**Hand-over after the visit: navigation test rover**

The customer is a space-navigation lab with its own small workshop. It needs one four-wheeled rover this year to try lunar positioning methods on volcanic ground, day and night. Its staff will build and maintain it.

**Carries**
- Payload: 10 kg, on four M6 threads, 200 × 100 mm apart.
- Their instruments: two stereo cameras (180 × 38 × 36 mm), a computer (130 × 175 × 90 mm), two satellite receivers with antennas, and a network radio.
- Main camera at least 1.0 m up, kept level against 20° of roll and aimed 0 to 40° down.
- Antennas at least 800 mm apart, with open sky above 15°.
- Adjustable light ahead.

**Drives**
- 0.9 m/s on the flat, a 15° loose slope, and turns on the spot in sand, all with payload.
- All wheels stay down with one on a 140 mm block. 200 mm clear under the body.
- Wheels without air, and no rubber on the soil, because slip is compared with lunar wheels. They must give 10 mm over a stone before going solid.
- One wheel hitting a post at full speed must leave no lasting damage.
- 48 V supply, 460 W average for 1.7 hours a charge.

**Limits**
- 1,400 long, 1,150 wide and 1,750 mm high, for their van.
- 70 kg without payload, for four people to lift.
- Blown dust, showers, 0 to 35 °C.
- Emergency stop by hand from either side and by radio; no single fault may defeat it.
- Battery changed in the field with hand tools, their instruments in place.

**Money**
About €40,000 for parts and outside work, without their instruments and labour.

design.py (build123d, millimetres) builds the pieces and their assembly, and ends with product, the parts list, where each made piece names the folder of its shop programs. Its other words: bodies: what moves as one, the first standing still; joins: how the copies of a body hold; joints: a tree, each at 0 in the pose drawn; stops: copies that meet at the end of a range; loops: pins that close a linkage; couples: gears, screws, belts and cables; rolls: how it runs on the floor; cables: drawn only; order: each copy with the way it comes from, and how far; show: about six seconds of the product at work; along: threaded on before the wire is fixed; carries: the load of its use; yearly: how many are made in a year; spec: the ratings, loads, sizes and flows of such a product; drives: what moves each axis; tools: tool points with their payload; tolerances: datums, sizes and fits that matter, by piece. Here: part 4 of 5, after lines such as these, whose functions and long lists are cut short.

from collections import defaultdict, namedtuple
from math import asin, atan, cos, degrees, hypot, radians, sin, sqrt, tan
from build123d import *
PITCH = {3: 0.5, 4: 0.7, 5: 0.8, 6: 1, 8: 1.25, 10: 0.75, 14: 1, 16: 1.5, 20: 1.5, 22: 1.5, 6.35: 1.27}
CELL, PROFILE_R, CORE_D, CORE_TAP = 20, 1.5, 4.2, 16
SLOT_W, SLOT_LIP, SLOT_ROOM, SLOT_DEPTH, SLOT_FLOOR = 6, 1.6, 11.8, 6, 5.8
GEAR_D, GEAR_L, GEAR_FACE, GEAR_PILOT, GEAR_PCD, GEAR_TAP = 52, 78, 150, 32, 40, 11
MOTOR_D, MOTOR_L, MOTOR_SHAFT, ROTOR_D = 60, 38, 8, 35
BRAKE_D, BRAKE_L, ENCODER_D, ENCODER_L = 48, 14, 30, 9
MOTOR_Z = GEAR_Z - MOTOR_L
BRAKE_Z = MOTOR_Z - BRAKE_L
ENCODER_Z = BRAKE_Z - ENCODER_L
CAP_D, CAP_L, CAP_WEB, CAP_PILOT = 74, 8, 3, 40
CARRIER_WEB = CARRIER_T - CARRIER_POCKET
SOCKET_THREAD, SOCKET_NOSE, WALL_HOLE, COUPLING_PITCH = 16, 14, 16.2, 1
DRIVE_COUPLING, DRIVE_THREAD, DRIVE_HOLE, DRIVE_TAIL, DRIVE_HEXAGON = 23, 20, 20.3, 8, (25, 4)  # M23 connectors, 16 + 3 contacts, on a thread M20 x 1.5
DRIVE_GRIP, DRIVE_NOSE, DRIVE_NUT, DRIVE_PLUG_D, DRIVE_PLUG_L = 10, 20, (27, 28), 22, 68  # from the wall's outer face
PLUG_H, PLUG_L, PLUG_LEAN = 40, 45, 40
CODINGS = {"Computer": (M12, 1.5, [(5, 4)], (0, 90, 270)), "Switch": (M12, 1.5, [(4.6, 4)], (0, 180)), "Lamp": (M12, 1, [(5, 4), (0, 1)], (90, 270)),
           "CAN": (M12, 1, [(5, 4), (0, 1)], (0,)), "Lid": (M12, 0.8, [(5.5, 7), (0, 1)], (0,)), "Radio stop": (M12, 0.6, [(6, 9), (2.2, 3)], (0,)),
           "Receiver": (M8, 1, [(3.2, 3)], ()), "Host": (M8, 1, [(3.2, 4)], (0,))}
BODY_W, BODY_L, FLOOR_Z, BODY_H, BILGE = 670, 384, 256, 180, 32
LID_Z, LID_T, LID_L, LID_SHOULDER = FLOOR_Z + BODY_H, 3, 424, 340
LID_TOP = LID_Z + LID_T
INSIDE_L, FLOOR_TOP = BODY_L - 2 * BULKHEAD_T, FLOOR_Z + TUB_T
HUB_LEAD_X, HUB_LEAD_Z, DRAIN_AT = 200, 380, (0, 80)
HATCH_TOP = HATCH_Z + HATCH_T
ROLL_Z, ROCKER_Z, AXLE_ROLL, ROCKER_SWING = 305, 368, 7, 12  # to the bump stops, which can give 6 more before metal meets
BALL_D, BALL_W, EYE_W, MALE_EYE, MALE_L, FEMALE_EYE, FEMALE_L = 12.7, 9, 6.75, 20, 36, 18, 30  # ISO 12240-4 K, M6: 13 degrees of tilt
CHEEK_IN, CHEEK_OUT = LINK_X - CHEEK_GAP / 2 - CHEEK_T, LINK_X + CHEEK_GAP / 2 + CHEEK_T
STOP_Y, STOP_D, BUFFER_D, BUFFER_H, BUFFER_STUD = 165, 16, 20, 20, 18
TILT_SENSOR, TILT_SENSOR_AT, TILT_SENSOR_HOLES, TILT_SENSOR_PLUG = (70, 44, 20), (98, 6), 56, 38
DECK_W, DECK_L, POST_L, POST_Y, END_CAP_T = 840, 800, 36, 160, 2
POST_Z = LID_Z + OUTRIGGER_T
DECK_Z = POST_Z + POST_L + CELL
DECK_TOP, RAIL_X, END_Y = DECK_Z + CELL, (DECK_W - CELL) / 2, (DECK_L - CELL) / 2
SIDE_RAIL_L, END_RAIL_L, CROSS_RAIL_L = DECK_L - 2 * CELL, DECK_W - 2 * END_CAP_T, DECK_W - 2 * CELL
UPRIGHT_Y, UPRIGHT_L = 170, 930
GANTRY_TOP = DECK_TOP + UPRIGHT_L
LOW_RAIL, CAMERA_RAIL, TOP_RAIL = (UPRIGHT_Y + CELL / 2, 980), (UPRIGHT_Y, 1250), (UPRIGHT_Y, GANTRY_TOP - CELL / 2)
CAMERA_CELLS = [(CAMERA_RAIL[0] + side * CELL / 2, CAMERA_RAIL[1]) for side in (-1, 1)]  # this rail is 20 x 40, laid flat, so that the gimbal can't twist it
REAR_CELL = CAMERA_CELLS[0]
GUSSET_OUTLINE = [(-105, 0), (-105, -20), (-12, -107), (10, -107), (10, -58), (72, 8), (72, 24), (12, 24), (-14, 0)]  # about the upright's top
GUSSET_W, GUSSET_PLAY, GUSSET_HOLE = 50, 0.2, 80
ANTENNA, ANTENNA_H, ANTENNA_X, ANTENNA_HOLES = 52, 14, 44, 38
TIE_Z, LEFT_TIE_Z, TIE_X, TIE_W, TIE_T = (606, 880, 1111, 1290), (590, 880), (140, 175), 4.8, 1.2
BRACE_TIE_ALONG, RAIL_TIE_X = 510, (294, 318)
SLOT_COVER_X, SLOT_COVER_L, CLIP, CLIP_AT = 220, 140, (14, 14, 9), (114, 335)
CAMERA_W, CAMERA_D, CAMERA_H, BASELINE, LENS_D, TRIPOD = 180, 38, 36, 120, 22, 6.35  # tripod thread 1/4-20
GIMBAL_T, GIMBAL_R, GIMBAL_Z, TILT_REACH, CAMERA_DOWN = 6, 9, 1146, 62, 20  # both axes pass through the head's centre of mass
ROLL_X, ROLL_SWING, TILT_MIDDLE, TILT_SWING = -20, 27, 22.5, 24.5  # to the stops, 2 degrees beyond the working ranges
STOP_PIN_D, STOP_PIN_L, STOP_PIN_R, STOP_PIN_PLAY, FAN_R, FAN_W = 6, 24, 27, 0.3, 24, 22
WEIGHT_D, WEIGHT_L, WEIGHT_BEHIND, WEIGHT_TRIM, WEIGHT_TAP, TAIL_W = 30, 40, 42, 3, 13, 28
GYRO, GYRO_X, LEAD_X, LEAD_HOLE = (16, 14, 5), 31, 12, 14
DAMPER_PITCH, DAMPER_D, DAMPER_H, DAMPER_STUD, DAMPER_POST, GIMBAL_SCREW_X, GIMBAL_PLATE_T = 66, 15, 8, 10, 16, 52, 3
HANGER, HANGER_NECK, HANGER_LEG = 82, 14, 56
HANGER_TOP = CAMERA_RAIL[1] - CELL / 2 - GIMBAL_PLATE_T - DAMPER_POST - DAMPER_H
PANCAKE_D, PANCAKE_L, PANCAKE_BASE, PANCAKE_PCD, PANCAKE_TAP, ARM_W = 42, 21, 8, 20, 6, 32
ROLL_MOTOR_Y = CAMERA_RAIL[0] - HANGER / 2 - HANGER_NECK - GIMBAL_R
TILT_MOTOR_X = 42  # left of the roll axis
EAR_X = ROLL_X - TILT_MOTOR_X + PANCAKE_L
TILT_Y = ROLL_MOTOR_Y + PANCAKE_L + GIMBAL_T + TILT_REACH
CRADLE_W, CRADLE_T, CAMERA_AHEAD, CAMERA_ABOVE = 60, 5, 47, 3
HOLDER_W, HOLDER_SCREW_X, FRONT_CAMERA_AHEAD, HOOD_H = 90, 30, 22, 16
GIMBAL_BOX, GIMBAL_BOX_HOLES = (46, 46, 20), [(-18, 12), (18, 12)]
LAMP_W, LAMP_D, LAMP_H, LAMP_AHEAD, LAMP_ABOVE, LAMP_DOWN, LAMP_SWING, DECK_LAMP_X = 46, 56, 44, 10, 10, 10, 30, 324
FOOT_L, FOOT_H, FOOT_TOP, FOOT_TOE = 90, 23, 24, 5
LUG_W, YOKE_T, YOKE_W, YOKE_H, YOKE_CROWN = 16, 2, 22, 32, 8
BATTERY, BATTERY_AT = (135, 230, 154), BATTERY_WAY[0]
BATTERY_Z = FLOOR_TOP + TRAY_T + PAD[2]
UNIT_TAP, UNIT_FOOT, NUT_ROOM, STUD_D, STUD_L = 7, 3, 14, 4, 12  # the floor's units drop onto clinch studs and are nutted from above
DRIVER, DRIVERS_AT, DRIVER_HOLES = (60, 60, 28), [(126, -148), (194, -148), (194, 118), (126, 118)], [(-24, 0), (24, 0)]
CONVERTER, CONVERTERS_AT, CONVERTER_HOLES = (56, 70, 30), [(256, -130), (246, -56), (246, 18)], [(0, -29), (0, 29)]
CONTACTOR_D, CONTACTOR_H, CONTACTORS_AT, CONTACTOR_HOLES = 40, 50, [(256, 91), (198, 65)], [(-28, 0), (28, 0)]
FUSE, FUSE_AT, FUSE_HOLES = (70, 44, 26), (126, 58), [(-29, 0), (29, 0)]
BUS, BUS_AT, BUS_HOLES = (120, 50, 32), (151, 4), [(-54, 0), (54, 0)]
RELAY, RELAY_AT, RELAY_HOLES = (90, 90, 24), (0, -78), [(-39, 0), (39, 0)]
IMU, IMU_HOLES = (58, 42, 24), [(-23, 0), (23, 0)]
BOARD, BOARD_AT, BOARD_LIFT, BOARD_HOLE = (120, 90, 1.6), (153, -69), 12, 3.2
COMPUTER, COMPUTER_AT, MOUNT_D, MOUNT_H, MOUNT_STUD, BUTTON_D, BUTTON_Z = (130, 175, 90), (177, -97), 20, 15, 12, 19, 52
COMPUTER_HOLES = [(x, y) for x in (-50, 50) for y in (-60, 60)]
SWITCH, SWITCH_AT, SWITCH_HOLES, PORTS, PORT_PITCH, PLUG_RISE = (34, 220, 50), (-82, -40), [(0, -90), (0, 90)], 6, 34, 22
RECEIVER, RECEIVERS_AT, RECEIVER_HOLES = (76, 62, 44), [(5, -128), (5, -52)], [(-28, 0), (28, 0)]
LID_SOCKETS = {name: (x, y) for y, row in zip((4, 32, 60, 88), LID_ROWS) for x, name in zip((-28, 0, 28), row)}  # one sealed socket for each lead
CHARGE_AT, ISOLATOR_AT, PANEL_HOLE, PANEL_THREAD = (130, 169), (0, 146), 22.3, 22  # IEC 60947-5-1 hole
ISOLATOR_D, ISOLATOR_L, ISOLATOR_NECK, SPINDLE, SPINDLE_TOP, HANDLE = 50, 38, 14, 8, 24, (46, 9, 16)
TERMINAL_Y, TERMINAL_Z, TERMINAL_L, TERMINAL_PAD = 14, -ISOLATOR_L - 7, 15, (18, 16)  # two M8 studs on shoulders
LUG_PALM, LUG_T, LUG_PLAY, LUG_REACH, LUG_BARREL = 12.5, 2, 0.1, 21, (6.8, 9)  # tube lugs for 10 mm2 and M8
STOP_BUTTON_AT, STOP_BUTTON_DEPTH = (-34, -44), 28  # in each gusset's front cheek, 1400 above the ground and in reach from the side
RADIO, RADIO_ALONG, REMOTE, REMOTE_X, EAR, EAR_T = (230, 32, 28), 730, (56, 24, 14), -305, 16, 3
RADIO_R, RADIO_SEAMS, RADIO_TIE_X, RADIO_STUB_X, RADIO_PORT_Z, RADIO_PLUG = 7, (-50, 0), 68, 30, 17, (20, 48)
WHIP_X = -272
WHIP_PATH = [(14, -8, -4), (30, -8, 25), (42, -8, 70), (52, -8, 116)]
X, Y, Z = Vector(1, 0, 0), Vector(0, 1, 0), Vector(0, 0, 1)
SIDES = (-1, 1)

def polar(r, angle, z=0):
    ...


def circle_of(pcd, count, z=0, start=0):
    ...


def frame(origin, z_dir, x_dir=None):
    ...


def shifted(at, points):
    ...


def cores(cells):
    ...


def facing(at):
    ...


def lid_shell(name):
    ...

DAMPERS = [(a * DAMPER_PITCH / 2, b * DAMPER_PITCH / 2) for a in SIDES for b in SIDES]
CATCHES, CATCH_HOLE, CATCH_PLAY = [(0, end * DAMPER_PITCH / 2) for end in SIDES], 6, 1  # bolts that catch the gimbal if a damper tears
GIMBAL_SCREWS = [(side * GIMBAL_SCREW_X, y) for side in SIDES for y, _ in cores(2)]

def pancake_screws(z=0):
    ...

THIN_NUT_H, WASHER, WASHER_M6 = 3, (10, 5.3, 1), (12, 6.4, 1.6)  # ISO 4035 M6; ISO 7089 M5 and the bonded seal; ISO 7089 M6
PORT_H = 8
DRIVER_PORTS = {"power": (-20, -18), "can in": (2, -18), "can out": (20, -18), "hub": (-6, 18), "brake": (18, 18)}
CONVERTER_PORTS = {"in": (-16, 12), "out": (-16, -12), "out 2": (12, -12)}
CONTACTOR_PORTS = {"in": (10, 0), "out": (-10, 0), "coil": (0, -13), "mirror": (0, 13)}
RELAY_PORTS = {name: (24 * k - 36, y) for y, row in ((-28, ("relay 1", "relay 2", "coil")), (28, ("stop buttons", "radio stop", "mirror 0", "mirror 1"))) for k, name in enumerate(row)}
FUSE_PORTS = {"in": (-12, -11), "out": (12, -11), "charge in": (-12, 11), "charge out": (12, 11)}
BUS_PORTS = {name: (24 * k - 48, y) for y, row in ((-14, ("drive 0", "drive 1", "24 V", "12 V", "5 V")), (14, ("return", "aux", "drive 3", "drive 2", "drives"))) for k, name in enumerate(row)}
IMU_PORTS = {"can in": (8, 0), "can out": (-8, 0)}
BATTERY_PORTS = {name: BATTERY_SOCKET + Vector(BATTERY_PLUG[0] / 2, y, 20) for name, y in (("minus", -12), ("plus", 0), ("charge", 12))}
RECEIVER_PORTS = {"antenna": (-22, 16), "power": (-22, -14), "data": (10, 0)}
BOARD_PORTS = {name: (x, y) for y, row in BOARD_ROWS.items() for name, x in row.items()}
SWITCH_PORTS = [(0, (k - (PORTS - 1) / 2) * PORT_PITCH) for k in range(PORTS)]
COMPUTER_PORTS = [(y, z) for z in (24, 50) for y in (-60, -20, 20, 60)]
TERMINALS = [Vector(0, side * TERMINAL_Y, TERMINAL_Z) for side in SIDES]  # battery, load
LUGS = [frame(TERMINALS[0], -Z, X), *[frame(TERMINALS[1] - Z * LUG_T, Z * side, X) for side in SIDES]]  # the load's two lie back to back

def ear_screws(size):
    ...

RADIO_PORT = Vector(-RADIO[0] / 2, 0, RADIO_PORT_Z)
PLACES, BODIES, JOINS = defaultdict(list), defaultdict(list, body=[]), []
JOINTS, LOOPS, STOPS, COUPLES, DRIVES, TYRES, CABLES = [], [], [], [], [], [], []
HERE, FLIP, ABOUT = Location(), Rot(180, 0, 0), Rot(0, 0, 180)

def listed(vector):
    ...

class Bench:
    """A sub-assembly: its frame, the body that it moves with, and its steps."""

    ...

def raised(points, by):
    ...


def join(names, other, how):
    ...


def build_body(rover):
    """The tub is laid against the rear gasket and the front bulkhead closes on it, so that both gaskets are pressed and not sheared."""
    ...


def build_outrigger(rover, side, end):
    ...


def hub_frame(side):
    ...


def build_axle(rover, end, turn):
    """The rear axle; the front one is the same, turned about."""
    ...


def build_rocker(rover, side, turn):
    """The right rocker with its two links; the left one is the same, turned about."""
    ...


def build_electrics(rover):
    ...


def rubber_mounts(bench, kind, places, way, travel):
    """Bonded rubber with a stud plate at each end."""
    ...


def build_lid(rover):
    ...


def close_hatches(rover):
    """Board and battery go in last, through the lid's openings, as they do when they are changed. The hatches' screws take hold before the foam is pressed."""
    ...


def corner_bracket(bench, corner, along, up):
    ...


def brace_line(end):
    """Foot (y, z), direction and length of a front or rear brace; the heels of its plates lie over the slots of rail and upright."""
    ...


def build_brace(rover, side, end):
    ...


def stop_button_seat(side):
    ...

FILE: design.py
def build_gantry(rover):
    deck = Bench("deck", "body")
    for end in SIDES:
        rail, = deck.put("End rail", [frame((0, end * END_Y, DECK_Z), X * -end, Z)], *((Y, 10) if end > 0 else ()))
        if end < 0:
            deck.put("Side rail", [frame((side * RAIL_X, 0, DECK_Z), Y, Z) for side in SIDES], Y, 10)
        deck.fit("Cap screw M5x25", [(side * RAIL_X, end * (DECK_L / 2 - SLOT_DEPTH), DECK_Z + z) for side in SIDES for z, _ in cores(2)], Y * end, 36)
        for side in SIDES:
            join(deck.put("End cap", [frame((side * END_RAIL_L / 2, end * END_Y, DECK_Z), X * side, Z)], X * side, 8), rail, "press")
    rover.take(deck, Z, 90)
    for side in SIDES:
        for end in SIDES:
            corner_bracket(rover, Vector(side * RAIL_X, end * (POST_Y + CELL), DECK_Z - CELL), Y * end, -Z)
    gantry = Bench("gantry", "body")
    for side in SIDES:
        gantry.put("Left upright" if side < 0 else "Right upright", [frame((side * RAIL_X, UPRIGHT_Y, DECK_TOP + UPRIGHT_L / 2), Z, Y)], *((X, 10) if side > 0 else ()))
        if side < 0:
            gantry.put("Cross rail", [frame((0, *at), X, Z) for at in (LOW_RAIL, TOP_RAIL)], X, 10)
            gantry.put("Camera rail", [frame((0, *CAMERA_RAIL), X, Y)], X, 10)
        gantry.fit("Cap screw M5x25", [(side * (DECK_W / 2 - SLOT_DEPTH), *at) for at in (LOW_RAIL, *CAMERA_CELLS)], X * side, 36)
        gantry.fit("Button screw M5x30", [(side * DECK_W / 2, *TOP_RAIL)], X * side)
    for side in SIDES:
        top = Vector(side * RAIL_X, UPRIGHT_Y, GANTRY_TOP)
        on_upright, on_rail = top - Z * GUSSET_HOLE, top - X * side * GUSSET_HOLE - Z * CELL / 2
        for end in SIDES:
            gantry.slot_nuts([on_upright + Y * end * CELL], Y * end, Z)
            gantry.slot_nuts([on_rail + Y * end * CELL / 2], Y * end, X)
        gantry.put("Left gusset" if side < 0 else "Right gusset", [frame(top, Y * -side, X * side)], Z, 115)
        gantry.fit("Stop button", [stop_button_seat(side)], Y, STOP_BUTTON_DEPTH + 4)
        gantry.put("Panel nut", [frame(stop_button_seat(side) - Y * (GUSSET_W / 2 - CELL - GUSSET_PLAY), -Y)], path=[[0, -STOP_BUTTON_DEPTH, 0], [-side * 50, 0, -50]])
        for end in SIDES:
            gantry.fit("Button screw M5x10", [on_upright + Y * end * GUSSET_W / 2], Y * end)
            gantry.fit("Button screw M5x20", [on_rail + Y * end * GUSSET_W / 2], Y * end)
        seat = top + X * side * ANTENNA_X + Z * max(y for _, y in GUSSET_OUTLINE)
        gantry.put("Satellite antenna", [Pos(seat)], Z, 10)
        gantry.fit("Tapping screw 2.9x19", [seat + Vector(k * ANTENNA_HOLES / 2, -k * ANTENNA_HOLES / 2, ANTENNA_H - 3) for k in SIDES], Z)
    rover.take(gantry, Z, 10)
    for side in SIDES:
        for end in SIDES:
            corner_bracket(rover, Vector(side * RAIL_X, UPRIGHT_Y + end * CELL, DECK_TOP), Y * end, Z)
            build_brace(rover, side, end)


def mount_camera(bench, piece, place):
    """A stereo camera that slides in from the front and stands on its shelf by a thumb screw."""
    bench.step([bench.add(piece, place), *[bench.add(piece + " lens", place * frame((side * BASELINE / 2, CAMERA_D / 2, 0), Y)) for side in SIDES]], Y, 40)
    bench.fit("Thumb screw", [(place * Pos(0, 0, -CAMERA_H / 2 - CRADLE_T)).position], -Z, 14)


def pancake(bench, name, place, way, **hinge):
    """A gimbal motor and its stop pin, screwed to the sheet behind them."""
    stator, rotor = bench.step([bench.add("Gimbal stator", place), bench.add("Gimbal rotor", place, name)], way, 10)
    pin, = bench.put("Stop pin", [place * Pos(STOP_PIN_R, 0)], way, 30)
    bench.fit("Button screw M3x10", [(place * Pos(p)).position for p in (*pancake_screws(-GIMBAL_T), Vector(STOP_PIN_R, 0, -GIMBAL_T))], -way)
    bench.hinge(name, bench.body, (place * Pos(0, 0, PANCAKE_BASE)).position, **hinge)
    DRIVES.append({"joint": name, "by": [stator, rotor], "rated": 0.15, "peak": 0.46, "speed": 180})
    return pin


TILTED = Pos(0, TILT_Y, GIMBAL_Z) * Rot(-CAMERA_DOWN, 0, 0)


def build_gimbal(rover):
    y, under = CAMERA_RAIL[0], CAMERA_RAIL[1] - CELL / 2
    posts = shifted((0, y), DAMPERS)
    bench = Bench("gimbal", "body")
    bench.put("Gimbal hanger", [frame((0, y + HANGER / 2, HANGER_TOP - GIMBAL_T), -X, -Y)])
    bench.put("Gimbal controller", [Pos(0, y, HANGER_TOP)], Z, 10)
    bench.fit("Button screw M3x10", [(*p, HANGER_TOP - GIMBAL_T) for p in shifted((0, y), GIMBAL_BOX_HOLES)], -Z)
    rubber_mounts(bench, "Damper", [Pos(*p, HANGER_TOP) for p in posts], Z, 12)
    bench.fit("Nut M4", [(*p, HANGER_TOP - GIMBAL_T) for p in posts], -Z, 8)  # with threadlocker
    bench.fit("Standoff M4", [(*p, HANGER_TOP + DAMPER_H) for p in posts], Z, 12)
    plate, catches = Bench("gimbal plate", "body"), shifted((0, y), CATCHES)
    plate.put("Gimbal plate", [Pos(0, y, under - GIMBAL_PLATE_T)])
    plate.fit("Hexagon bolt M4x40", [(*p, under) for p in catches], Z)
    plate.fit("Lock nut M4", [(*p, under - GIMBAL_PLATE_T) for p in catches], -Z, 40)
    bench.take(plate, Z, 15)
    bench.fit("Button screw M4x8", [(*p, under) for p in posts], Z)
    bench.fit("Lock nut M4", [(*p, HANGER_TOP - GIMBAL_T - CATCH_PLAY) for p in catches], -Z, 8)
    rolls, tilts = [side * ROLL_SWING for side in SIDES], [TILT_MIDDLE - CAMERA_DOWN + side * TILT_SWING for side in SIDES]
    roll_motor, tilt_motor = frame((ROLL_X, ROLL_MOTOR_Y, GIMBAL_Z), Y, Z), frame((ROLL_X - TILT_MOTOR_X, TILT_Y, GIMBAL_Z), X, -Y)
    pin = pancake(bench, "camera roll", roll_motor, Y, axis=Y, range=rolls)
    bench.body = "camera roll"
    arm, = bench.put("Roll arm", [frame((ROLL_X + ARM_W / 2, ROLL_MOTOR_Y + PANCAKE_L, GIMBAL_Z), -Z, -X)], Y, 10)
    bench.fit("Button screw M3x10", [(roll_motor * Pos(p)).position for p in pancake_screws(PANCAKE_L + GIMBAL_T)], Y)
    STOPS.extend({"joint": "camera roll", "at": at, "between": [arm, pin]} for at in rolls)
    pin = pancake(bench, "camera tilt", tilt_motor, X, axis=-X, range=tilts)
    PLACES["Gimbal rotor"][-1] = tilt_motor * Rot(0, 0, -CAMERA_DOWN)
    head, camera = Bench("cradle", "camera tilt", TILTED), Bench("", "camera tilt", TILTED)
    cradle, = head.put("Camera cradle")
    head.fit("Counterweight", [(EAR_X + CRADLE_T, -WEIGHT_BEHIND, 0)], X, 10)
    head.fit("Washer M5", [(EAR_X, -WEIGHT_BEHIND, 0)], -X, 5)
    head.fit("Button screw M5x16", [(EAR_X - WASHER[2], -WEIGHT_BEHIND, 0)], -X)
    join(head.put("Camera gyro", [frame((GYRO_X, CAMERA_AHEAD - CAMERA_D / 2 - CRADLE_T, 0), -Y, X)], -Y, 10), cradle, "glue")  # self-adhesive
    bench.take(head, X, 10)
    camera.fit("Button screw M3x10", [(EAR_X + CRADLE_T, p.X, p.Y) for p in pancake_screws()], X)
    mount_camera(camera, "Main camera", Pos(0, CAMERA_AHEAD, CAMERA_ABOVE))
    bench.steps += camera.steps
    STOPS.extend({"joint": "camera tilt", "at": at, "between": [cradle, pin]} for at in tilts)
    seats = [(*p, under) for p in shifted((0, y), GIMBAL_SCREWS)]
    rover.slot_nuts(seats, -Z, X)
    rover.take(bench, -Z, 10)
    rover.fit("Button screw M5x8", raised(seats, -Z * GIMBAL_PLATE_T), -Z)


LAMPS = {"top lamp": Vector(0, UPRIGHT_Y, GANTRY_TOP), "left lamp": Vector(-DECK_LAMP_X, END_Y, DECK_TOP), "right lamp": Vector(DECK_LAMP_X, END_Y, DECK_TOP)}


def lamp_frame(name):
    return Pos(LAMPS[name] + Z * (FOOT_H + YOKE_H)) * Rot(-LAMP_DOWN, 0, 0)


def build_lamp(rover, name):
    seat, pivot = LAMPS[name], lamp_frame(name).position
    rover.slot_nuts([seat], Z, X)
    rover.put("Lamp foot", [Pos(seat)], Z, 10)
    bench = Bench(f"{name} yoke", "body")
    yoke, = bench.put("Lamp yoke", [frame(seat + Z * FOOT_H, -Y, X)])
    join(bench.fit("Weld nut M6", [pivot + X * (LUG_W / 2 + YOKE_T)], X, 10), yoke, "weld")  # projection weld
    rover.take(bench, Z, 10)
    rover.fit("Button screw M5x30", [seat + Z * (FOOT_H + YOKE_T)], Z)
    lamp, _ = rover.step([rover.add(piece, lamp_frame(name), name) for piece in ("Lamp", "Lamp lens")], Z, 25)
    rover.put("Clamping lever", [frame(pivot - X * (LUG_W / 2 + YOKE_T), -X, (0, cos(radians(LAMP_SWING)), -sin(radians(LAMP_SWING))))], -X, 30)
    swing = [-LAMP_SWING - LAMP_DOWN, LAMP_SWING - LAMP_DOWN]
    rover.hinge(name, "body", pivot, -X, range=swing, holds_by=[yoke, lamp])
    STOPS.extend({"joint": name, "at": at, "between": [lamp, yoke]} for at in swing)


RADIO_PLACE = frame(brace_line(-1)[0] + X * (RAIL_X - CELL / 2) + brace_line(-1)[1] * RADIO_ALONG, -X, brace_line(-1)[1])
REMOTE_PLACE = Pos(REMOTE_X, REAR_CELL[0], CAMERA_RAIL[1] + CELL / 2)
WHIP_FOOT = Vector(WHIP_X, CAMERA_RAIL[0] - CELL, CAMERA_RAIL[1])
FRONT_CAMERA = Vector(0, END_Y + FRONT_CAMERA_AHEAD, DECK_TOP + CRADLE_T + CAMERA_H / 2)


def build_fittings(rover):
    seats = [(side * HOLDER_SCREW_X, END_Y - CELL / 2, DECK_TOP - CELL / 2) for side in SIDES]
    rover.slot_nuts(seats, -Y, X)
    rover.put("Camera holder", [Pos(0, END_Y, DECK_TOP)], Z, 25)
    rover.fit("Button screw M5x10", raised(seats, -Y * CRADLE_T), -Y)
    mount_camera(rover, "Front camera", Pos(FRONT_CAMERA))
    for piece, place, size in (("Radio", RADIO_PLACE, RADIO), ("Radio stop", REMOTE_PLACE, REMOTE)):
        unit = Bench("", "body", place)
        unit.slot_nuts([(*p, 0) for p in ear_screws(size)], Z, X)
        unit.put(piece, way=Z, travel=10)
        unit.fit("Button screw M5x8", [(*p, EAR_T) for p in ear_screws(size)], Z, 60)
        rover.steps += unit.steps
    rover.fit("Radio plug", [(RADIO_PLACE * Pos(RADIO_PORT)).position], -brace_line(-1)[1], 12)
    rover.slot_nuts([WHIP_FOOT], -Y, X)
    rover.put("Whip aerial", [Pos(WHIP_FOOT)], -Y, 10)
    rover.fit("Button screw M5x8", [WHIP_FOOT - Y * EAR_T], -Y)
    for side, upright, heights in ((-1, "Left upright-1", LEFT_TIE_Z), (1, "Right upright-1", TIE_Z)):
        join(rover.put("Cable tie", [frame((side * RAIL_X, UPRIGHT_Y, z), Z, Y * side) for z in heights], in_place="tied"), upright, "tie")
    join(rover.put("Cable tie", [frame((side * x, END_Y, DECK_Z), X * side, Z * side) for side in SIDES for x in TIE_X], in_place="tied"), "End rail-2", "tie")
    for rail, at, out in (("Cross rail-1", LOW_RAIL, -Y), ("Camera rail-1", REAR_CELL, -Z), ("Cross rail-2", TOP_RAIL, -Z)):
        join(rover.put("Slot cover", [frame(Vector(SLOT_COVER_X, *at) + out * CELL / 2, out, X)], out, 8), rail, "snap")
    join(rover.put("Slot cover", [frame(Vector(k * SLOT_COVER_X, *TOP_RAIL) + Y * CELL / 2, Y, X) for k in (-0.5, 0.5)], Y, 8), "Cross rail-2", "snap")
    foot, along, _ = brace_line(-1)
    for k, side in enumerate(SIDES, 1):
        join(rover.put("Short cable tie", [frame(foot + X * side * RAIL_X + along * BRACE_TIE_ALONG, along, X)], in_place="tied"), f"Rear brace-{k}", "tie")
    join(rover.put("Cable tie", [frame((x, *CAMERA_RAIL), X, Y) for x in RAIL_TIE_X], in_place="tied"), "Camera rail-1", "tie")
    join(rover.put("Radio tie", [RADIO_PLACE * Pos(RADIO_TIE_X, 0)], in_place="tied"), "Rear brace-2", "tie")
    join(rover.put("Cable clip", [frame((-BODY_W / 2, *CLIP_AT), -X, Y)], path=[[-4, 0, 0], [0, 0, -100]]), "Tub-1", "glue")  # self-adhesive


def build_rover():
    # Every socket screw that has no lock nut goes in with medium threadlocker
    rover = Bench("rover", "body")
    build_body(rover)
    buffers = [build_outrigger(rover, side, end) for side in SIDES for end in SIDES]
    build_axle(rover, "rear", HERE)
    build_axle(rover, "front", ABOUT)
    rear_right, front_right = build_rocker(rover, "right", HERE)
    front_left, rear_left = build_rocker(rover, "left", ABOUT)
    build_electrics(rover)
    build_lid(rover)
    for buffer, stop, way in zip(buffers, (rear_left, front_left, rear_right, front_right), (1, -1, -1, 1)):
        STOPS.append({"joint": "rear axle", "at": way * AXLE_ROLL, "between": [stop, buffer]})
    build_gantry(rover)
    build_gimbal(rover)
    for name in LAMPS:
        build_lamp(rover, name)
    build_fittings(rover)
    close_hatches(rover)
    return rover.steps


# ================================================================ cables
BEND = 5  # radius, in diameters
BUNDLE_X, BUNDLE_Z = RAIL_X - CELL / 2 - 2.5, POST_Z + 4
LANES, LANE_SHIFT = [UPRIGHT_Y - CELL + 2 + 4 * k for k in range(5)], 42
LOOM_Z = LID_TOP + 76  # leads cross the lid's plugs at this height


def cable(d, corners, start="body", end="body", finish="black rubber", hanging=0):
    """Straight runs with round bends; the first corner is the plug on the body that it starts from, and so many after it hang in a free curve."""
    corners = [Vector(p) for p in corners]
    runs = [b - a for a, b in zip(corners, corners[1:])]
    wanted = [0, *[BEND * d * tan(radians(a.get_angle(b)) / 2) for a, b in zip(runs, runs[1:])], 0]
    for k in range(1, hanging + 1):
        wanted[k] = max(wanted[k], min(runs[k - 1].length, runs[k].length) / 2)
    points = []
    for p, run, first, last in zip(corners, runs, wanted, wanted[1:]):
        marks = [first, run.length - last] if first + last < run.length - d else [run.length * first / (first + last)]
        points += [(p + run.normalized() * mark, run.normalized()) for mark in marks]
    CABLES.append({"d": d, "finish": finish, "through": [[end if k else start, listed(p), listed(way)] for k, (p, way) in enumerate(points)]})


def sockets(ports, at, z, turn=HERE):
    return {name: (Pos(*at, z + PORT_H) * turn * Pos(*p)).position for name, p in ports.items()}


def over(p, z):
    return Vector(p.X, p.Y, z)


def arch(d, a, b, z, **more):
    cable(d, [a, over(a, z), over(b, z), b], **more)


def through_lid(d, name, z, socket):
    """Lays a lid socket's inner lead, across at height z and down onto its unit, and gives the outer lead's last corners."""
    at = Vector(*LID_SOCKETS[name], LID_Z)
    shell = lid_shell(name)
    arch(d, at - Z * shell.tail, socket, z)
    return [over(at, LOOM_Z + 6 * (at.X == 0)), at + Z * (shell.face + shell.plug_l)]


def off_upright(side, lane, x):
    """Down an upright's inner face under the ties, and along the lid's front edge as far as x."""
    return [(side * BUNDLE_X, LANES[lane], DECK_Z - CELL), (side * (BUNDLE_X - 50), LANES[lane], BUNDLE_Z), (side * (BUNDLE_X - 100), LANES[lane] + LANE_SHIFT, BUNDLE_Z), (x, LANES[lane] + LANE_SHIFT, BUNDLE_Z)]


def behind_camera_rail(side, lane):
    y, z = CAMERA_RAIL
    return [(side * BUNDLE_X, at, z + up) for at, up in ((LANES[lane], 42), (y - CELL - 3, 18), (y - CELL - 3, -18), (LANES[lane], -42))]


def in_slot(rail, lane):
    """Along a cross rail's lower slot, behind its cover, and out to the right upright."""
    y, z = rail[0], rail[1] - CELL / 2
    return [(135, y, z + SLOT_DEPTH - 2.2), (325, y, z + SLOT_DEPTH - 2.2), (355, y, z - 5), (BUNDLE_X, LANES[lane], z - 8)]


def lay_hub_cables(drivers):
    for turn, axle, pair in ((HERE, "rear axle", drivers[:2]), (ABOUT, "front axle", drivers[2:])):
        for side, driver in zip(SIDES, pair):
            hub, body = Bench("", axle, turn * hub_frame(side)), Bench("", "body", turn)
            outlet = [hub.point(*polar(r, -side * PLUG_LEAN, -CARRIER_WEB - PLUG_H)) for r in (PLUG_L, PLUG_L + 50)]
            loop = [body.point(side * HUB_LEAD_X, -y, z) for y, z in ((312, 245), (322, HUB_LEAD_Z), (BODY_L / 2 + DRIVE_PLUG_L, HUB_LEAD_Z))]
            inside = [body.point(side * HUB_LEAD_X, -y, HUB_LEAD_Z) for y in (BODY_L / 2 - DRIVE_TAIL, 132)]
            cable(8, [*outlet, *loop], axle, hanging=2)
            cable(8, [*inside, over(driver["hub"], HUB_LEAD_Z if inside[0].X < 0 else 320), driver["hub"]])
            ends = [*[(angle, (MOTOR_D + BRAKE_D) / 4, MOTOR_Z) for angle in (-45, 0, 45)], (120, (BRAKE_D + ENCODER_D) / 4, BRAKE_Z)]  # phases and brake
            for angle, r, z in ends:
                cable(2, [hub.point(*polar(out, angle, up)) for out, up in ((3, DRIVE_TAIL - CARRIER_WEB), (3, CAP_L + 1), (r, CAP_L + 1), (r, z))], axle, axle)
            cable(3, [hub.point(*polar(4, -130, z)) for z in (DRIVE_TAIL - CARRIER_WEB, ENCODER_Z)], axle, axle)


def lay_body_cables():
    """The looms inside the body."""
    battery = {name: Vector(*BATTERY_AT, BATTERY_Z) + p for name, p in BATTERY_PORTS.items()}
    fuse, bus = sockets(FUSE_PORTS, FUSE_AT, FLOOR_TOP + FUSE[2]), sockets(BUS_PORTS, BUS_AT, FLOOR_TOP + BUS[2])
    contactors = [sockets(CONTACTOR_PORTS, at, FLOOR_TOP + CONTACTOR_H, facing(at)) for at in CONTACTORS_AT]
    relay, imu = sockets(RELAY_PORTS, RELAY_AT, FLOOR_TOP + RELAY[2]), sockets(IMU_PORTS, (0, 0), FLOOR_TOP + IMU[2])
    board = sockets(BOARD_PORTS, BOARD_AT, FLOOR_TOP + BOARD_LIFT + BOARD[2] - PORT_H)
    drivers = [sockets(DRIVER_PORTS, at, FLOOR_TOP + DRIVER[2], facing(at)) for at in DRIVERS_AT]
    converters = [sockets(CONVERTER_PORTS, at, FLOOR_TOP + CONVERTER[2]) for at in CONVERTERS_AT]
    for place, socket, lead in zip(LUGS, (fuse["out"], contactors[0]["in"], bus["aux"]), (30, 90, 70)):
        lug = (Pos(*ISOLATOR_AT, LID_Z) * place * Pos(LUG_REACH, 0, LUG_BARREL[0] / 2)).position
        cable(6, [lug, lug + X * lead, over(socket, lug.Z), socket], finish="red rubber")
    arch(6, contactors[0]["out"], contactors[1]["in"], 350, finish="red rubber")
    arch(6, contactors[1]["out"], bus["drives"], 346, finish="red rubber")
    for d, name, socket, colour in ((6, "plus", fuse["in"], "red"), (6, "minus", bus["return"], "black"), (5, "charge", fuse["charge in"], "black")):
        slack = [battery[name] + Vector(x, 0, z) for x, z in ((42, 0), (42, -92), (90, -92), (130, -62))]  # a loop lets the plug be pulled and laid aside
        cable(d, [battery[name], *slack, over(socket, slack[-1].Z), socket], finish=f"{colour} rubber")
    arch(5, fuse["charge out"], Vector(*CHARGE_AT, LID_TOP - PORT_H), 396)
    chain = [board["can"], *[unit[port] for unit in (*drivers, imu) for port in ("can in", "can out")]]
    for k, (a, b) in enumerate(zip(chain[::2], chain[1::2])):
        arch(4, a, b, 318 + 2 * k, finish="violet rubber")
    for k, driver in enumerate(drivers):
        arch(5, bus[f"drive {k}"], driver["power"], 328)
        arch(3, board[f"brake {k}"], driver["brake"], 334)
    for k, (rail, converter) in enumerate(zip(("24 V", "12 V", "5 V"), converters)):
        arch(4, bus[rail], converter["in"], 340)
    arch(5, converters[0]["out"], board["24 V"], 346)
    arch(3, board["coil"], contactors[0]["coil"], 351)
    for name, socket, z in (("relay 1", board["relay 1"], 322), ("relay 2", board["relay 2"], 318), ("coil", contactors[1]["coil"], 372),
                            ("mirror 0", contactors[0]["mirror"], 376), ("mirror 1", contactors[1]["mirror"], 369)):
        arch(3, relay[name], socket, z, finish="yellow rubber")
    lay_hub_cables(drivers)
    return board, converters, relay, imu

def lay_cables():
    board, (_, volts_12, volts_5), relay, imu = lay_body_cables()
    switch = [Vector(*p, LID_TOP + SWITCH[2] + PLUG_RISE) for p in shifted(SWITCH_AT, SWITCH_PORTS)]
    receivers = [sockets(RECEIVER_PORTS, at, LID_TOP + RECEIVER[2]) for at in RECEIVERS_AT]
    ports = [Vector(COMPUTER_AT[0] - COMPUTER[0] / 2 - PLUG_RISE, COMPUTER_AT[1] + y, HATCH_TOP + MOUNT_H + z) for y, z in COMPUTER_PORTS]
    computer = lambda k, lead: [ports[k], ports[k] - X * lead]
    # on the lid
    cable(4, computer(7, 50) + through_lid(4, "computer", 386, board["computer"]))
    cable(4, computer(3, 36) + [(52, -25, LOOM_Z)] + through_lid(4, "host", 381, board["host"]))
    cable(4, [switch[5], over(switch[5], 535), (*LID_SOCKETS["switch"], 535)] + through_lid(4, "switch", 400, volts_12["out"])[1:])
    for k, receiver in enumerate(receivers):
        cable(3, [receiver["power"], over(receiver["power"], 512)] + through_lid(3, f"5 V {k}", 390 + 4 * k, volts_5["out 2" if k else "out"]))
        arch(5, receiver["data"], switch[2 * k + 1], 548)
        cable(5, computer(4 + k, 26) + [(10, switch[2 * k].Y - 10, 572), over(switch[2 * k], 572), switch[2 * k]])
    # lamps
    back = lambda name: [(lamp_frame(name) * Pos(0, LAMP_AHEAD - LAMP_D / 2 - lead, LAMP_ABOVE + LAMP_H / 2)).position for lead in (0, 20)]
    cable(4, back("top lamp") + [(68, 150, 1545), (66, 156, 1480), (90, 156, 1455), (92, 156, 1420), (112, 170, 1420)] + in_slot(TOP_RAIL, 2) + behind_camera_rail(1, 2)
          + off_upright(1, 2, 52) + [(52, 116, LOOM_Z + 6)] + through_lid(4, "top lamp", 352, board["top lamp"]), "top lamp", hanging=3)
    for side, name in zip(SIDES, ("left lamp", "right lamp")):
        on_rail = [(side * x, END_Y - CELL / 2 - 3, DECK_Z + 4) for x in (212, 110)]
        cable(4, back(name) + [(side * 240, 345, 580), *on_rail, (side * 48, 205, BUNDLE_Z + 5), (side * 46, 170, BUNDLE_Z + 5), (side * 46, 128, LOOM_Z)] + through_lid(4, name, 357, board[name]), name, hanging=2)
    # right upright
    aerial = lambda side: Vector(side * (RAIL_X + ANTENNA_X + ANTENNA / 2), UPRIGHT_Y, GANTRY_TOP + max(y for _, y in GUSSET_OUTLINE) + ANTENNA_H / 2)
    to_receiver = lambda k, x, z: [(x, 110, z), over(receivers[k]["antenna"], z), receivers[k]["antenna"]]
    cable(3, [aerial(1), aerial(1) + X * 30, (556, 170, 1401), (477, 170, 1256), (430, 143, 1190), (392, 143, 1160), (BUNDLE_X, LANES[0], 1128)] + off_upright(1, 0, 70) + to_receiver(1, 48, 520), hanging=3)
    # the radio's lead loops from its lower end into the brace's lower slot, and runs up that under the radio's tie
    gland, slot = RADIO_PORT.X - RADIO_PLUG[1], CELL / 2 - SLOT_DEPTH + 2.2
    radio = [(RADIO_PLACE * Pos(*p)).position for p in ((gland, 0, RADIO_PORT_Z), (gland - 16, 0, RADIO_PORT_Z), (gland - 54, 18, RADIO_PORT_Z), (gland - 54, 18, -CELL / 2), (gland - 20, slot, -CELL / 2),
                                                        (80, slot, -CELL / 2), (104, 22, -CELL / 2), (110, 26, 12))]
    cable(4, radio + [(BUNDLE_X, LANES[1], radio[-1].Z)] + off_upright(1, 1, -76) + [(-76, 110, 540), over(switch[4], 545), switch[4]])
    box = Vector(0, CAMERA_RAIL[0], HANGER_TOP + GIMBAL_BOX[2] / 2)
    edge = X * GIMBAL_BOX[0] / 2
    cable(4, [box + edge, box + X * 55, box + Vector(88, -CELL / 2)] + in_slot(REAR_CELL, 3) + off_upright(1, 3, 58) + [(58, 120, LOOM_Z)] + through_lid(4, "gimbal", 362, board["gimbal"]))
    on_low_rail = [(x, LANES[4] + SLOT_DEPTH * inside - 0.2, LOW_RAIL[1]) for x, inside in ((18, 0), (50, 0), (80, 1), (330, 1), (360, 0), (BUNDLE_X, 0))]
    lead = [(TILTED * Pos(LEAD_X, CAMERA_AHEAD - CAMERA_D / 2 - length, 0)).position for length in (0, 34)]
    cable(4, lead + [(LEAD_X, 200, 1095), (-4, 150, 1052), (6, 140, 1015), *on_low_rail] + off_upright(1, 4, 64)
          + [(64, -30, BUNDLE_Z)] + computer(2, 26)[::-1], "camera tilt", hanging=3)
    # gimbal motors
    roll, tilt = Vector(ROLL_X + PANCAKE_D / 2, ROLL_MOTOR_Y + PANCAKE_BASE / 2, GIMBAL_Z), Vector(ROLL_X - TILT_MOTOR_X + PANCAKE_BASE / 2, TILT_Y, GIMBAL_Z + PANCAKE_D / 2)
    gyro = [(TILTED * Pos(GYRO_X, CAMERA_AHEAD - CAMERA_D / 2 - CRADLE_T - GYRO[2] - length, 0)).position for length in (0, 24)]
    rear = box + Vector(16, -GIMBAL_BOX[1] / 2)
    cable(3, [roll, *[(HANGER / 2 + 7, roll.Y, z) for z in (roll.Z, rear.Z)], (rear.X, roll.Y, rear.Z), rear])
    cable(3, [tilt, tilt + Z * 14, box - X * 76, box - edge], "camera roll")
    cable(2, gyro + [box + Vector(62, -12, -30), box + Vector(58, -12, 0), box + edge - Y * 12], "camera tilt")
    # left upright
    cable(3, [aerial(-1) + X * ANTENNA, (-400, UPRIGHT_Y, aerial(-1).Z), (-398, 202, 1462), (-412, 202, 1335), (-432, 192, 1295), (-430, 140, 1215), (-392, 142, 1185), (-BUNDLE_X, LANES[0], 1150)]
          + off_upright(-1, 0, -70) + to_receiver(0, -46, 525))
    remote = [(REMOTE_PLACE * Pos(x, -REMOTE[1] / 2, REMOTE[2] / 2)).position for x in (-18, -8)]
    whip = WHIP_FOOT + Vector(WHIP_PATH[0]) - Z * 8
    cable(3, [whip, over(whip, 1220), (remote[1].X, whip.Y - 8, 1220), remote[1] - Y * 14, remote[1]])
    cable(4, [remote[0], remote[0] - Y * 20, (-363, LANES[1], 1222), (-BUNDLE_X, LANES[1], 1215)] + off_upright(-1, 1, -52) + [(-52, 130, LOOM_Z + 6), (-52, 80, LOOM_Z + 6)] + through_lid(4, "radio stop", 367, relay["radio stop"]))
    # stop buttons: the right one's lead runs in the top rail's front slot to the left one
    tail = lambda side: stop_button_seat(side) - Y * (STOP_BUTTON_DEPTH - 7)
    to_slot = lambda side: [tail(side) - X * side * 10, tail(side) - X * side * 60, (side * 290, UPRIGHT_Y + CELL, TOP_RAIL[1] - 12), (side * 265, UPRIGHT_Y + CELL, TOP_RAIL[1]),
                            (side * 225, UPRIGHT_Y + CELL / 2 - SLOT_DEPTH + 2.2, TOP_RAIL[1])]
    cable(4, to_slot(1) + to_slot(-1)[::-1])
    cable(4, [tail(-1) - Z * 10, tail(-1) - Z * 30, (-BUNDLE_X, LANES[2], 1340)] + behind_camera_rail(-1, 2) + off_upright(-1, 2, -58)
          + [(-58, 130, LOOM_Z + 12), (-58, 52, LOOM_Z + 12)] + through_lid(4, "stop buttons", 404, relay["stop buttons"]))
    # front camera and inclinometer
    front = FRONT_CAMERA + Vector(-62, -CAMERA_D / 2)
    cable(4, [front, front - Y * 24, (-104, 368, 470), (-55, 368, 425), (-8, 368, 430), (5, 366, 490), (54, 205, BUNDLE_Z + 5), (56, 110, BUNDLE_Z), (56, -70, BUNDLE_Z)] + computer(1, 34)[::-1], hanging=4)
    plug = Vector(-CHEEK_OUT - TILT_SENSOR[2] / 2, TILT_SENSOR_AT[0], ROCKER_Z + TILT_SENSOR_AT[1] - TILT_SENSOR[1] / 2 - TILT_SENSOR_PLUG)
    cable(4, [plug, over(plug, 262), (-342, 90, 262), *[(x, y, CLIP_AT[1]) for x, y in ((-340, 88), (-340, 124), (-345, 140), (-345, 196))], (-346, 196, 400), (-350, 196, 460),
              (-290, LANES[3] + LANE_SHIFT, BUNDLE_Z), (-64, LANES[3] + LANE_SHIFT, BUNDLE_Z), (-64, 120, LOOM_Z)] + through_lid(4, "inclinometer", 345, imu["can out"]), "left rocker")


# ================================================================ pieces
ALU, SHEET, PROFILE, STAINLESS, BAR = "aluminium 6061-T6", "aluminium 5052-H32", "aluminium 6063-T6", "stainless steel 304", "stainless steel 303"
SPRING_STRIP, SHAFT_STEEL, RUBBER, FOAM = "stainless spring steel 301", "stainless steel 420", "rubber EPDM", "foam"
SILVER, BLACK, STEEL, DULL, NYLON = "anodised aluminium", "#1b1b1d paint", "stainless steel", "dark grey stainless steel", "black plastic"
PALE, SLATE, DARK = "#dedbd2 paint", "#55585a paint", "#1e2024 paint"
GEAR_MOTOR = "brushless gear motor 48 V 225 W 4300 rpm 0.5 N m, three-stage planetary gearbox 75 to 1, 30 N m, 45 N m peak, flat spring brake 0.5 N m 24 V, 500-line encoder"
PIVOT_BEARING = "taper roller bearing 32005, 25 x 47 x 15"
HUB_BEARING = "thin section bearing 60 x 78 x 10, radial, 11.4 kN, sealed (61812-2RS C3)"
ROD_END, FEMALE_ROD_END = "rod end bearing ISO 12240-4 K, male shank M6, 6 kN", "rod end bearing ISO 12240-4 K, female shank M6, 6.8 kN"
BUMP_STOP = "conical bump stop 20 x 20, polyurethane rubber 90 Shore A, 1.5 kN, on a stud M6 x 18"
MOUNT, DAMPER = "rubber buffer mount 20 x 15 M6, two studs 12 mm", "rubber buffer mount 15 x 8 M4, 70 Shore A, 350 N/mm, two studs 10 mm"
NAVIGATOR, NETWORK = "fanless navigation computer 24 V 60 W with solid-state drive", "Ethernet switch, five ports, one powered, 12 V 12 W"
MAIN_STEREO, FRONT_STEREO = "stereo camera, 120 mm baseline, USB 5 V 2 W, white", "stereo camera, 120 mm baseline, USB 5 V 2 W, dark"
GIMBAL_MOTOR = "brushless gimbal motor 42 x 21, 24 V, 0.15 N m, 0.46 N m peak, with bearings and magnetic encoder"
WORK_LAMP = "LED work lamp 24 V 10 W, IP67"


def made(folder, material, finish, **more):
    return {"folder": folder, "material": material, "finish": finish, **more}


def unit(name, material, finish, grams, threads=None, **more):
    return {"bought": name, "material": material, "finish": finish, "grams": grams, **({"threads": threads} if threads else {}), **more}


def female(d, mouths, run, pitch=None):
    return [{"male": False, "d": d, "pitch": pitch or PITCH[d], "from": listed(Vector(p)), "to": listed(Vector(p) + run)} for p in mouths]


def male(d, run, start=Vector(), pitch=None):
    return [{**thread, "male": True} for thread in female(d, [start], run, pitch)]


def connector(coding, kind, socket_grams=20, plug_grams=14):
    """A socket of the lid and its plug."""
    shell = CODINGS[coding][0]
    threads = male(shell.thread, -Z * shell.face) + female(shell.coupling, [(0, 0, -shell.face)], Z * (shell.face - 1), COUPLING_PITCH)
    return {f"{coding} socket": unit(f"keyed panel socket {kind}, rear mount, IP67, with sealing ring", "brass", "nickel", socket_grams, threads),
            f"{coding} plug": unit(f"keyed moulded cable plug {kind}, straight, IP67", "TPU", "black plastic", plug_grams, male(shell.coupling, -Z * shell.reach, pitch=COUPLING_PITCH))}


DRIVE_CONNECTOR = "M23, 19 contacts, 3 x 10 A and 16 for signals and brake, 63 V, IP67"
DRIVE_SOCKET_THREADS = male(DRIVE_THREAD, -Z * DRIVE_TAIL) + male(DRIVE_COUPLING, Z * (DRIVE_NOSE - DRIVE_GRIP + 2), Z * (DRIVE_GRIP - 2), COUPLING_PITCH)
DRIVE_PLUG_THREAD = female(DRIVE_COUPLING, [Z * DRIVE_GRIP], Z * (DRIVE_NOSE - DRIVE_GRIP + 1), COUPLING_PITCH)
PIECES = {
    "Bulkhead": made("bulkhead", ALU, PALE),
    "Stringer": made("stringer", PROFILE, SILVER),
    "Tub": made("tub", SHEET, PALE),
    "Lid": made("lid", ALU, SLATE),
    "Outrigger": made("outrigger", ALU, SILVER),
    "Pivot housing": made("pivot_housing", ALU, SILVER),
    "Axle housing": made("axle_housing", ALU, SILVER),
    "Pivot inner spacer": made("pivot_inner_spacer", BAR, STEEL),
    "End washer": made("end_washer", BAR, STEEL),
    "Rocker shaft": made("rocker_shaft", BAR, STEEL),
    "Ball spacer": made("ball_spacer", BAR, STEEL),
    "Link spacer": made("link_spacer", BAR, STEEL),
    "Guard spacer": made("guard_spacer", BAR, STEEL),
    "Axle beam": made("axle_beam", ALU, DARK),
    "Beam flange": made("beam_flange", ALU, DARK),
    "Spine": made("spine", ALU, DARK),
    "Spine plug": made("spine_plug", ALU, DARK),
    "Spine flange": made("spine_flange", ALU, DARK),
    "Axle shaft": made("axle_shaft", "stainless steel 17-4PH", STEEL),  # condition H1025, yield 1000 MPa
    "Cross bar": made("cross_bar", ALU, SILVER),
    "Stay": made("stay", STAINLESS, STEEL),
    "Guard plate": made("guard_plate", ALU, PALE),
    "Rocker cheek": made("rocker_cheek", ALU, PALE),
    "Rocker hub": made("rocker_hub", ALU, SILVER),
    "Rocker cap": made("rocker_cap", ALU, BLACK),
    "Stop sleeve": made("stop_sleeve", ALU, SILVER),
    "Wheel carrier": made("wheel_carrier", ALU, SILVER),
    "Drive tube": made("drive_tube", ALU, SILVER),
    "Tube cap": made("tube_cap", ALU, SILVER),
    "Hub drum": made("hub_drum", ALU, SILVER),
    "Hub inner spacer": made("hub_inner_spacer", ALU, SILVER),
    "Drive flange": made("drive_flange", ALU, SILVER),
    "Drive hub": made("drive_hub", SHAFT_STEEL, STEEL),
    "Anchor ring": made("anchor_ring", ALU, SILVER),
    "Middle ring": made("middle_ring", ALU, "black anodised aluminium"),
    "Hub cover": made("hub_cover", ALU, PALE),
    "Leaf spring": made("leaf_spring", SPRING_STRIP, DULL, flexible=True),
    "Tread plate": made("tread_plate", SPRING_STRIP, DULL),
    "Wheel pin": made("wheel_pin", STAINLESS, STEEL, set=True),
    "Battery pad": made("battery_pad", RUBBER, "black rubber"),
    "Battery tray": made("battery_tray", SHEET, "aluminium"),
    "Battery cushion": made("battery_cushion", FOAM, "black foam"),
    "Tub gasket": made("tub_gasket", FOAM, "grey foam"),
    "Lid gasket": made("lid_gasket", FOAM, "grey foam"),
    "Battery gasket": made("battery_gasket", FOAM, "grey foam"),
    "Equipment gasket": made("equipment_gasket", FOAM, "grey foam"),
    "Battery hatch": made("battery_hatch", ALU, SLATE),
    "Equipment hatch": made("equipment_hatch", ALU, SLATE),
    "Control board": made("control_board", "FR4", "green"),
    "Post": made("post", PROFILE, SILVER),
    "Side rail": made("side_rail", PROFILE, SILVER),
    "End rail": made("end_rail", PROFILE, SILVER),
    "Left upright": made("left_upright", PROFILE, SILVER),
    "Right upright": made("right_upright", PROFILE, SILVER),
    "Cross rail": made("cross_rail", PROFILE, SILVER),
    "Camera rail": made("camera_rail", PROFILE, SILVER),
    "Rear brace": made("rear_brace", PROFILE, SILVER),
    "Front brace": made("front_brace", PROFILE, SILVER),
    "Brace plate": made("brace_plate", ALU, SILVER),
    "Left gusset": made("left_gusset", "PA12", NYLON),
    "Right gusset": made("right_gusset", "PA12", NYLON),
    "Camera cradle": made("camera_cradle", "PA12", NYLON),
    "Camera holder": made("camera_holder", "PA12", NYLON),
    "Lamp foot": made("lamp_foot", "PA12", NYLON),
    "Gimbal plate": made("gimbal_plate", SHEET, BLACK),
    "Gimbal hanger": made("gimbal_hanger", SHEET, BLACK),
    "Roll arm": made("roll_arm", SHEET, BLACK),
    "Counterweight": made("counterweight", BAR, BLACK),
    "Lamp yoke": made("lamp_yoke", STAINLESS, STEEL),
    "Gearhead case": unit(GEAR_MOTOR, "steel", "grey steel", 560, female(5, circle_of(GEAR_PCD, 4, GEAR_FACE), -Z * GEAR_TAP)),
    "Planet carrier": unit(GEAR_MOTOR, "steel", "bright steel", 400),
    "Motor case": unit(GEAR_MOTOR, "aluminium", "black paint", 105),
    "Motor stator": unit(GEAR_MOTOR, "copper and laminated steel", "copper", 250),
    "Motor rotor": unit(GEAR_MOTOR, "steel with neodymium magnets", "nickel", 185),
    "Motor brake": unit(GEAR_MOTOR, "steel", "zinc steel", 150),
    "Motor encoder": unit(GEAR_MOTOR, "PBT", "black plastic", 15),
    "Parallel key": unit("parallel key DIN6885 A 5 x 5 x 25, steel C45", "steel C45", "bright steel", 4.7),
    "Hub bearing outer": unit(HUB_BEARING, "bearing steel", "ground steel", 60),
    "Hub bearing inner": unit(HUB_BEARING, "bearing steel", "ground steel", 43),
    "Pivot bearing outer": unit(PIVOT_BEARING, "bearing steel", "ground steel", 36),
    "Pivot bearing inner": unit(PIVOT_BEARING, "bearing steel", "ground steel", 74),
    "Retaining ring": unit("shaft circlip DIN 471 60 x 2, groove 57 x 2.15", "spring steel", "blackened spring steel", 13.3),
    "Lip seal": unit("rotary shaft seal 70 x 90 x 10, type AS with dust lip, nbr", "rubber", "black rubber", 55),
    "Pivot seal": unit("rotary shaft seal 30 x 47 x 7, type AS, nbr", "rubber", "black rubber", 15.8),
    "Pivot shim": unit("shim ring DIN 988 25 x 35 x 0.5", "steel", "bright steel", 1.85),
    "Buffer tyre": unit("solid rubber edge buffer profile 10 x 15 for a 4 mm edge, EPDM 80 Shore A, 880 long", "rubber", "black rubber", 95),
    "Wear sleeve": unit("hardened stainless shaft wear sleeve 69.4 x 70 x 16, ground", "stainless steel", "ground steel", 8),
    "O-ring": {"bought": "ORING 70x2"},
    "Face O-ring": {"bought": "ORING 78x2"},
    "Charging socket": unit("keyed panel charging socket M16, 2 x 12 A, IP67, with cap", "brass", "nickel", 22, male(16, -Z * 8)),
    "Hub socket": unit(f"keyed panel socket {DRIVE_CONNECTOR}, thread M20 x 1.5, with sealing ring", "brass", "nickel", 42, DRIVE_SOCKET_THREADS),
    "Hub plug": unit(f"keyed moulded angled plug {DRIVE_CONNECTOR}", "PA6 and brass", "grey plastic", 70, DRIVE_PLUG_THREAD),
    "Drive socket": unit(f"keyed panel socket {DRIVE_CONNECTOR}, thread M20 x 1.5, with sealing ring", "brass", "nickel", 42, DRIVE_SOCKET_THREADS),
    "Drive plug": unit(f"keyed moulded straight plug {DRIVE_CONNECTOR}", "PA6 and brass", "grey plastic", 62, DRIVE_PLUG_THREAD),
    **connector("Lid", "M12 A, 8 pins, 2 A a pin"),
    **connector("Radio stop", "M12 A, 12 pins, 1.5 A a pin"),
    **connector("CAN", "M12 A, 5 pins, 4 A a pin"),
    **connector("Lamp", "M12 B, 5 pins, 4 A a pin"),
    **connector("Computer", "M12 L, 4 pins, 16 A a pin"),
    **connector("Switch", "M12 T, 4 pins, 12 A a pin"),
    **connector("Receiver", "M8, 3 pins, 3 A a pin", 6, 6),
    **connector("Host", "M8, 4 pins, 3 A a pin", 6, 6),
    "Rod end": unit(ROD_END, "zinc steel", "zinc steel", 13.6, male(6, Z * 22, -Z * MALE_L)),
    "Rod end ball": unit(ROD_END, "bearing steel", "chrome", 5.4),
    "Female rod end": unit(FEMALE_ROD_END, "zinc steel", "zinc steel", 19.6, female(6, [(0, 0, -FEMALE_L)], Z * 12)),
    "Female rod end ball": unit(FEMALE_ROD_END, "bearing steel", "chrome", 5.4),
    "Bump stop": unit(BUMP_STOP, "rubber", "black rubber", 5.9),
    "Bump stop stud": unit(BUMP_STOP, "zinc steel", "zinc steel", 6.4, male(6, Z * BUFFER_STUD)),
    "Mount rubber": unit(MOUNT, "rubber", "black rubber", 5.6),
    "Mount lower plate": unit(MOUNT, "zinc steel", "zinc steel", 7, male(6, -Z * MOUNT_STUD)),
    "Mount upper plate": unit(MOUNT, "zinc steel", "zinc steel", 7, male(6, Z * MOUNT_STUD, Z * MOUNT_H)),
    "Damper rubber": unit(DAMPER, "rubber", "black rubber", 1.1),
    "Damper lower plate": unit(DAMPER, "zinc steel", "zinc steel", 2.9, male(4, -Z * DAMPER_STUD)),
    "Damper upper plate": unit(DAMPER, "zinc steel", "zinc steel", 2.9, male(4, Z * DAMPER_STUD, Z * DAMPER_H)),
    "Battery": unit("lithium-ion battery pack 48 V 20 Ah, 60 A, with protection board (BMS), thermistor, charging port and lifting tape", "cells in an ABS case", "#1d4f9c plastic", 6500),
    "Battery plug": unit("keyed touch-proof angled battery plug, 2 x 60 A and 2 x 12 A for charging", "PA6", "grey plastic", 45),
    "Servo driver": unit("brushless servo driver 48 V 8 A, 20 A peak, CAN, Hall and encoder inputs", "aluminium", "#a02820 paint", 130),
    "Converter 24 V": unit("DC-DC converter 48 V to 24 V 10 A", "aluminium", "aluminium", 200),
    "Converter 12 V": unit("DC-DC converter 48 V to 12 V 5 A", "aluminium", "aluminium", 200),
    "Converter 5 V": unit("DC-DC converter 48 V to 5 V 3 A", "aluminium", "aluminium", 200),
    "Contactor": unit("DC contactor 48 V 100 A with precharge circuit and mirror contact, coil 24 V 3 W", "PBT", "black plastic", 170),
    "Safety relay": unit("safety relay 24 V 2.5 W, two dual-channel inputs with cross-fault detection, contactor monitoring, monitored reset, three contacts 6 A", "PBT", "yellow plastic", 180),
    "Main fuse": unit("covered two-way fuse holder 58 V, with a 50 A main fuse and a 10 A charging fuse", "PBT", "black plastic", 90),
    "Distribution block": unit("covered distribution terminal block 58 V 60 A, drive, auxiliary and return rails, seven blade fuses", "PBT", "grey plastic", 220),
    "Inertial unit": unit("inertial measurement unit, CAN, 24 V 1 W", "aluminium", "#e07818 paint", 75),
    "Inclinometer": unit("inclinometer, CAN, 24 V 0.5 W, IP67, with M12 plug", "aluminium", "grey paint", 110),
    "Stop button": unit("emergency stop button 22 mm, 40 mm head, twist release, 2 NC, sealed one-piece body, IP67", "PA6", "red plastic", 56, male(22, -Z * 14)),
    "Isolator": unit("battery isolator switch 58 V 100 A, body 50 x 38, two M8 studs, 22 mm panel hole, IP67", "PA6 with copper studs", "black plastic", 160,
                     male(PANEL_THREAD, Z * ISOLATOR_NECK) + female(4, [Z * SPINDLE_TOP], -Z * UNIT_TAP) + [thread for p in TERMINALS for thread in male(8, -Z * TERMINAL_L, p)]),
    "Isolator handle": unit("handle for a battery isolator, square spindle 8", "PA6", "red plastic", 8),
    "Isolator boot": unit("insulating rubber boot for a battery isolator, 50 mm", "rubber", "red rubber", 16),
    "Cable lug": unit("tube cable lug 10 mm2 for M8, tinned copper", "copper", "tin", 4),
    "Panel nut": unit("panel nut M22 x 1.5", "PA6", "grey plastic", 4, female(22, [(0, 0, 0)], Z * 6)),
    "Drain plug": unit("drain and breather plug M16 x 1.5, nylon, IP66", "PA6", "black plastic", 4, male(16, -Z * 8)),
    "Computer": unit(NAVIGATOR, "aluminium", "#17191c paint", 1600, female(6, COMPUTER_HOLES, Z * (MOUNT_STUD + 1))),
    "Power button": unit(NAVIGATOR, "PC", "#2a2aff plastic", 2),
    "Network switch": unit(NETWORK, "steel", "#24272a paint", 400, female(4, SWITCH_HOLES, Z * UNIT_TAP)),
    "Link light": unit(NETWORK, "PC", "#20e0a8 plastic", 0.2),
    "Satellite receiver": unit("satellite navigation receiver, Ethernet, 5 V 2 W", "aluminium", "#1f3b35 paint", 180, female(4, RECEIVER_HOLES, Z * UNIT_TAP)),
    "Satellite antenna": unit("multi-band satellite patch antenna, fed through its coaxial lead", "ASA", "black plastic", 70),
    "Radio": unit("outdoor wireless bridge with stub aerial, powered over Ethernet, 6 W", "ASA", "#b4b8cc plastic", 220, female(SOCKET_THREAD, [RADIO_PORT], X * (PORT_H + 3))),
    "Radio plug": unit("sealed Ethernet cable gland M16 x 1.5, IP67", "PA6", "black plastic", 12, male(SOCKET_THREAD, -Z * PORT_H)),
    "Radio stop": unit("radio stop receiver 24 V 1 W, two safety contacts and a reset contact", "ABS", "black plastic", 35),
    "Whip aerial": unit("whip aerial 868 MHz on a rail foot", "PA6", "black plastic", 30),
    "Main camera": unit(MAIN_STEREO, "aluminium", "#dfe3e4 paint", 160, female(TRIPOD, [(0, 0, -CAMERA_H / 2)], Z * 7)),
    "Main camera lens": unit(MAIN_STEREO, "glass", "black glass", 4),
    "Front camera": unit(FRONT_STEREO, "aluminium", "#3b403f paint", 160, female(TRIPOD, [(0, 0, -CAMERA_H / 2)], Z * 7)),
    "Front camera lens": unit(FRONT_STEREO, "glass", "black glass", 4),
    "Thumb screw": unit("camera thumb screw 1/4-20 x 10.5", "aluminium", "black paint", 8, male(TRIPOD, -Z * (CRADLE_T + 5.5))),
    "Gimbal stator": unit(GIMBAL_MOTOR, "aluminium and copper", "black paint", 55, female(3, pancake_screws(), Z * PANCAKE_TAP)),
    "Gimbal rotor": unit(GIMBAL_MOTOR, "aluminium with magnets", "black paint", 35, female(3, pancake_screws(PANCAKE_L), -Z * PANCAKE_TAP)),
    "Gimbal controller": unit("two-axis brushless gimbal driver, 24 V 1.5 A an axis, CAN", "ABS", "black plastic", 35, female(3, GIMBAL_BOX_HOLES, Z * UNIT_TAP)),
    "Camera gyro": unit("gyro and accelerometer module for the gimbal driver, 5 V 0.05 W, potted, self-adhesive", "ABS", "black plastic", 2),
    "Stop pin": unit("round nylon spacer pillar M3, 6 x 24, tapped through", "PA6", "black plastic", 0.6, female(3, [(0, 0, 0)], Z * STOP_PIN_L)),
    "Lamp": unit(WORK_LAMP, "cast aluminium", "#1b1b1d paint", 170),
    "Lamp lens": unit(WORK_LAMP, "PC", "clear", 5),
    "Clamping lever": unit("adjustable clamping lever M6 x 25, lever 45 mm, zinc", "zinc die casting", "black powder coat", 39, male(6, -Z * 25)),
    "Corner bracket": unit("die-cast corner bracket 38 x 38 x 20 for slot 6 profile", "aluminium", "aluminium", 22),
    "End cap": unit("profile end cap 20 x 40", "PA6", "light grey plastic", 2),
    "Cable tie": unit("cable tie 4.8 x 200, nylon", "PA6", "black plastic", 1.2, flexible=True),
    "Short cable tie": unit("cable tie 4.8 x 120, nylon", "PA6", "black plastic", 0.8, flexible=True),
    "Radio tie": unit("cable tie 4.8 x 250, nylon", "PA6", "black plastic", 1.3, flexible=True),
    "Hammer nut": unit("hammer nut for profile 20, slot 6, M5, steel", "mild steel", "zinc steel", 1, female(5, [(0, 0, 1.3)], -Z * 4.4)),
    "Standoff M3": unit("brass spacer pillar M3 x 12, tapped through", "brass", "brass", 2.1, female(3, [(0, 0, 0)], Z * BOARD_LIFT)),
    "Standoff M4": unit("brass spacer pillar M4 x 16, tapped through", "brass", "black nickel", 4.2, female(4, [(0, 0, 0)], Z * DAMPER_POST)),
    "Button screw M3x6": {"bought": "ISO7380 M3x6", "finish": "stainless steel"},
    "Button screw M3x8": {"bought": "ISO7380 M3x8", "finish": "blackened steel"},
    "Button screw M3x10": {"bought": "ISO7380 M3x10", "finish": "blackened steel"},
    "Button screw M4x8": {"bought": "ISO7380 M4x8", "finish": "stainless steel"},
    "Button screw M4x12": {"bought": "ISO7380 M4x12", "finish": "stainless steel"},
    "Button screw M4x20": {"bought": "ISO7380 M4x20", "finish": "stainless steel"},
    "Button screw M5x8": {"bought": "ISO7380 M5x8", "finish": "stainless steel"},
    "Button screw M5x10": {"bought": "ISO7380 M5x10", "finish": "blackened steel"},
    "Button screw M5x12": {"bought": "ISO7380 M5x12", "finish": "stainless steel"},
    "Button screw M5x16": {"bought": "ISO7380 M5x16", "finish": "stainless steel"},
    "Button screw M5x20": {"bought": "ISO7380 M5x20", "finish": "stainless steel"},
    "Button screw M5x30": {"bought": "ISO7380 M5x30", "finish": "stainless steel"},
    "Button screw M6x16": {"bought": "ISO7380 M6x16", "finish": "stainless steel"},
    "Button screw M6x45": {"bought": "ISO7380 M6x45", "finish": "stainless steel"},
    "Button screw M6x60": {"bought": "ISO7380 M6x60", "finish": "stainless steel"},
    "Cap screw M4x25": {"bought": "ISO4762 M4x25", "finish": "stainless steel"},
    "Cap screw M5x10": {"bought": "ISO4762 M5x10", "finish": "stainless steel"},
    "Cap screw M5x16": {"bought": "ISO4762 M5x16", "finish": "stainless steel"},
    "Cap screw M5x25": {"bought": "ISO4762 M5x25", "finish": "stainless steel"},
    "Cap screw M6x20": {"bought": "ISO4762 M6x20", "finish": "stainless steel"},  # A4-80
    "Cap screw M6x60": {"bought": "ISO4762 M6x60", "finish": "blackened steel"},
    "Cap screw M8x20": {"bought": "ISO4762 M8x20", "finish": "stainless steel"},
    "Cap screw M8x30": {"bought": "ISO4762 M8x30", "finish": "stainless steel"},
    "Countersunk screw M5x25": {"bought": "ISO10642 M5x25", "finish": "stainless steel"},
    "Countersunk screw M6x30": {"bought": "ISO10642 M6x30", "finish": "stainless steel"},
    "Countersunk screw M8x25": {"bought": "ISO10642 M8x25", "finish": "blackened steel"},
    "Hexagon bolt M4x40": {"bought": "ISO4017 M4x40", "finish": "blackened steel"},
    "Set screw M4x4": {"bought": "ISO4026 M4x4", "finish": "blackened steel"},
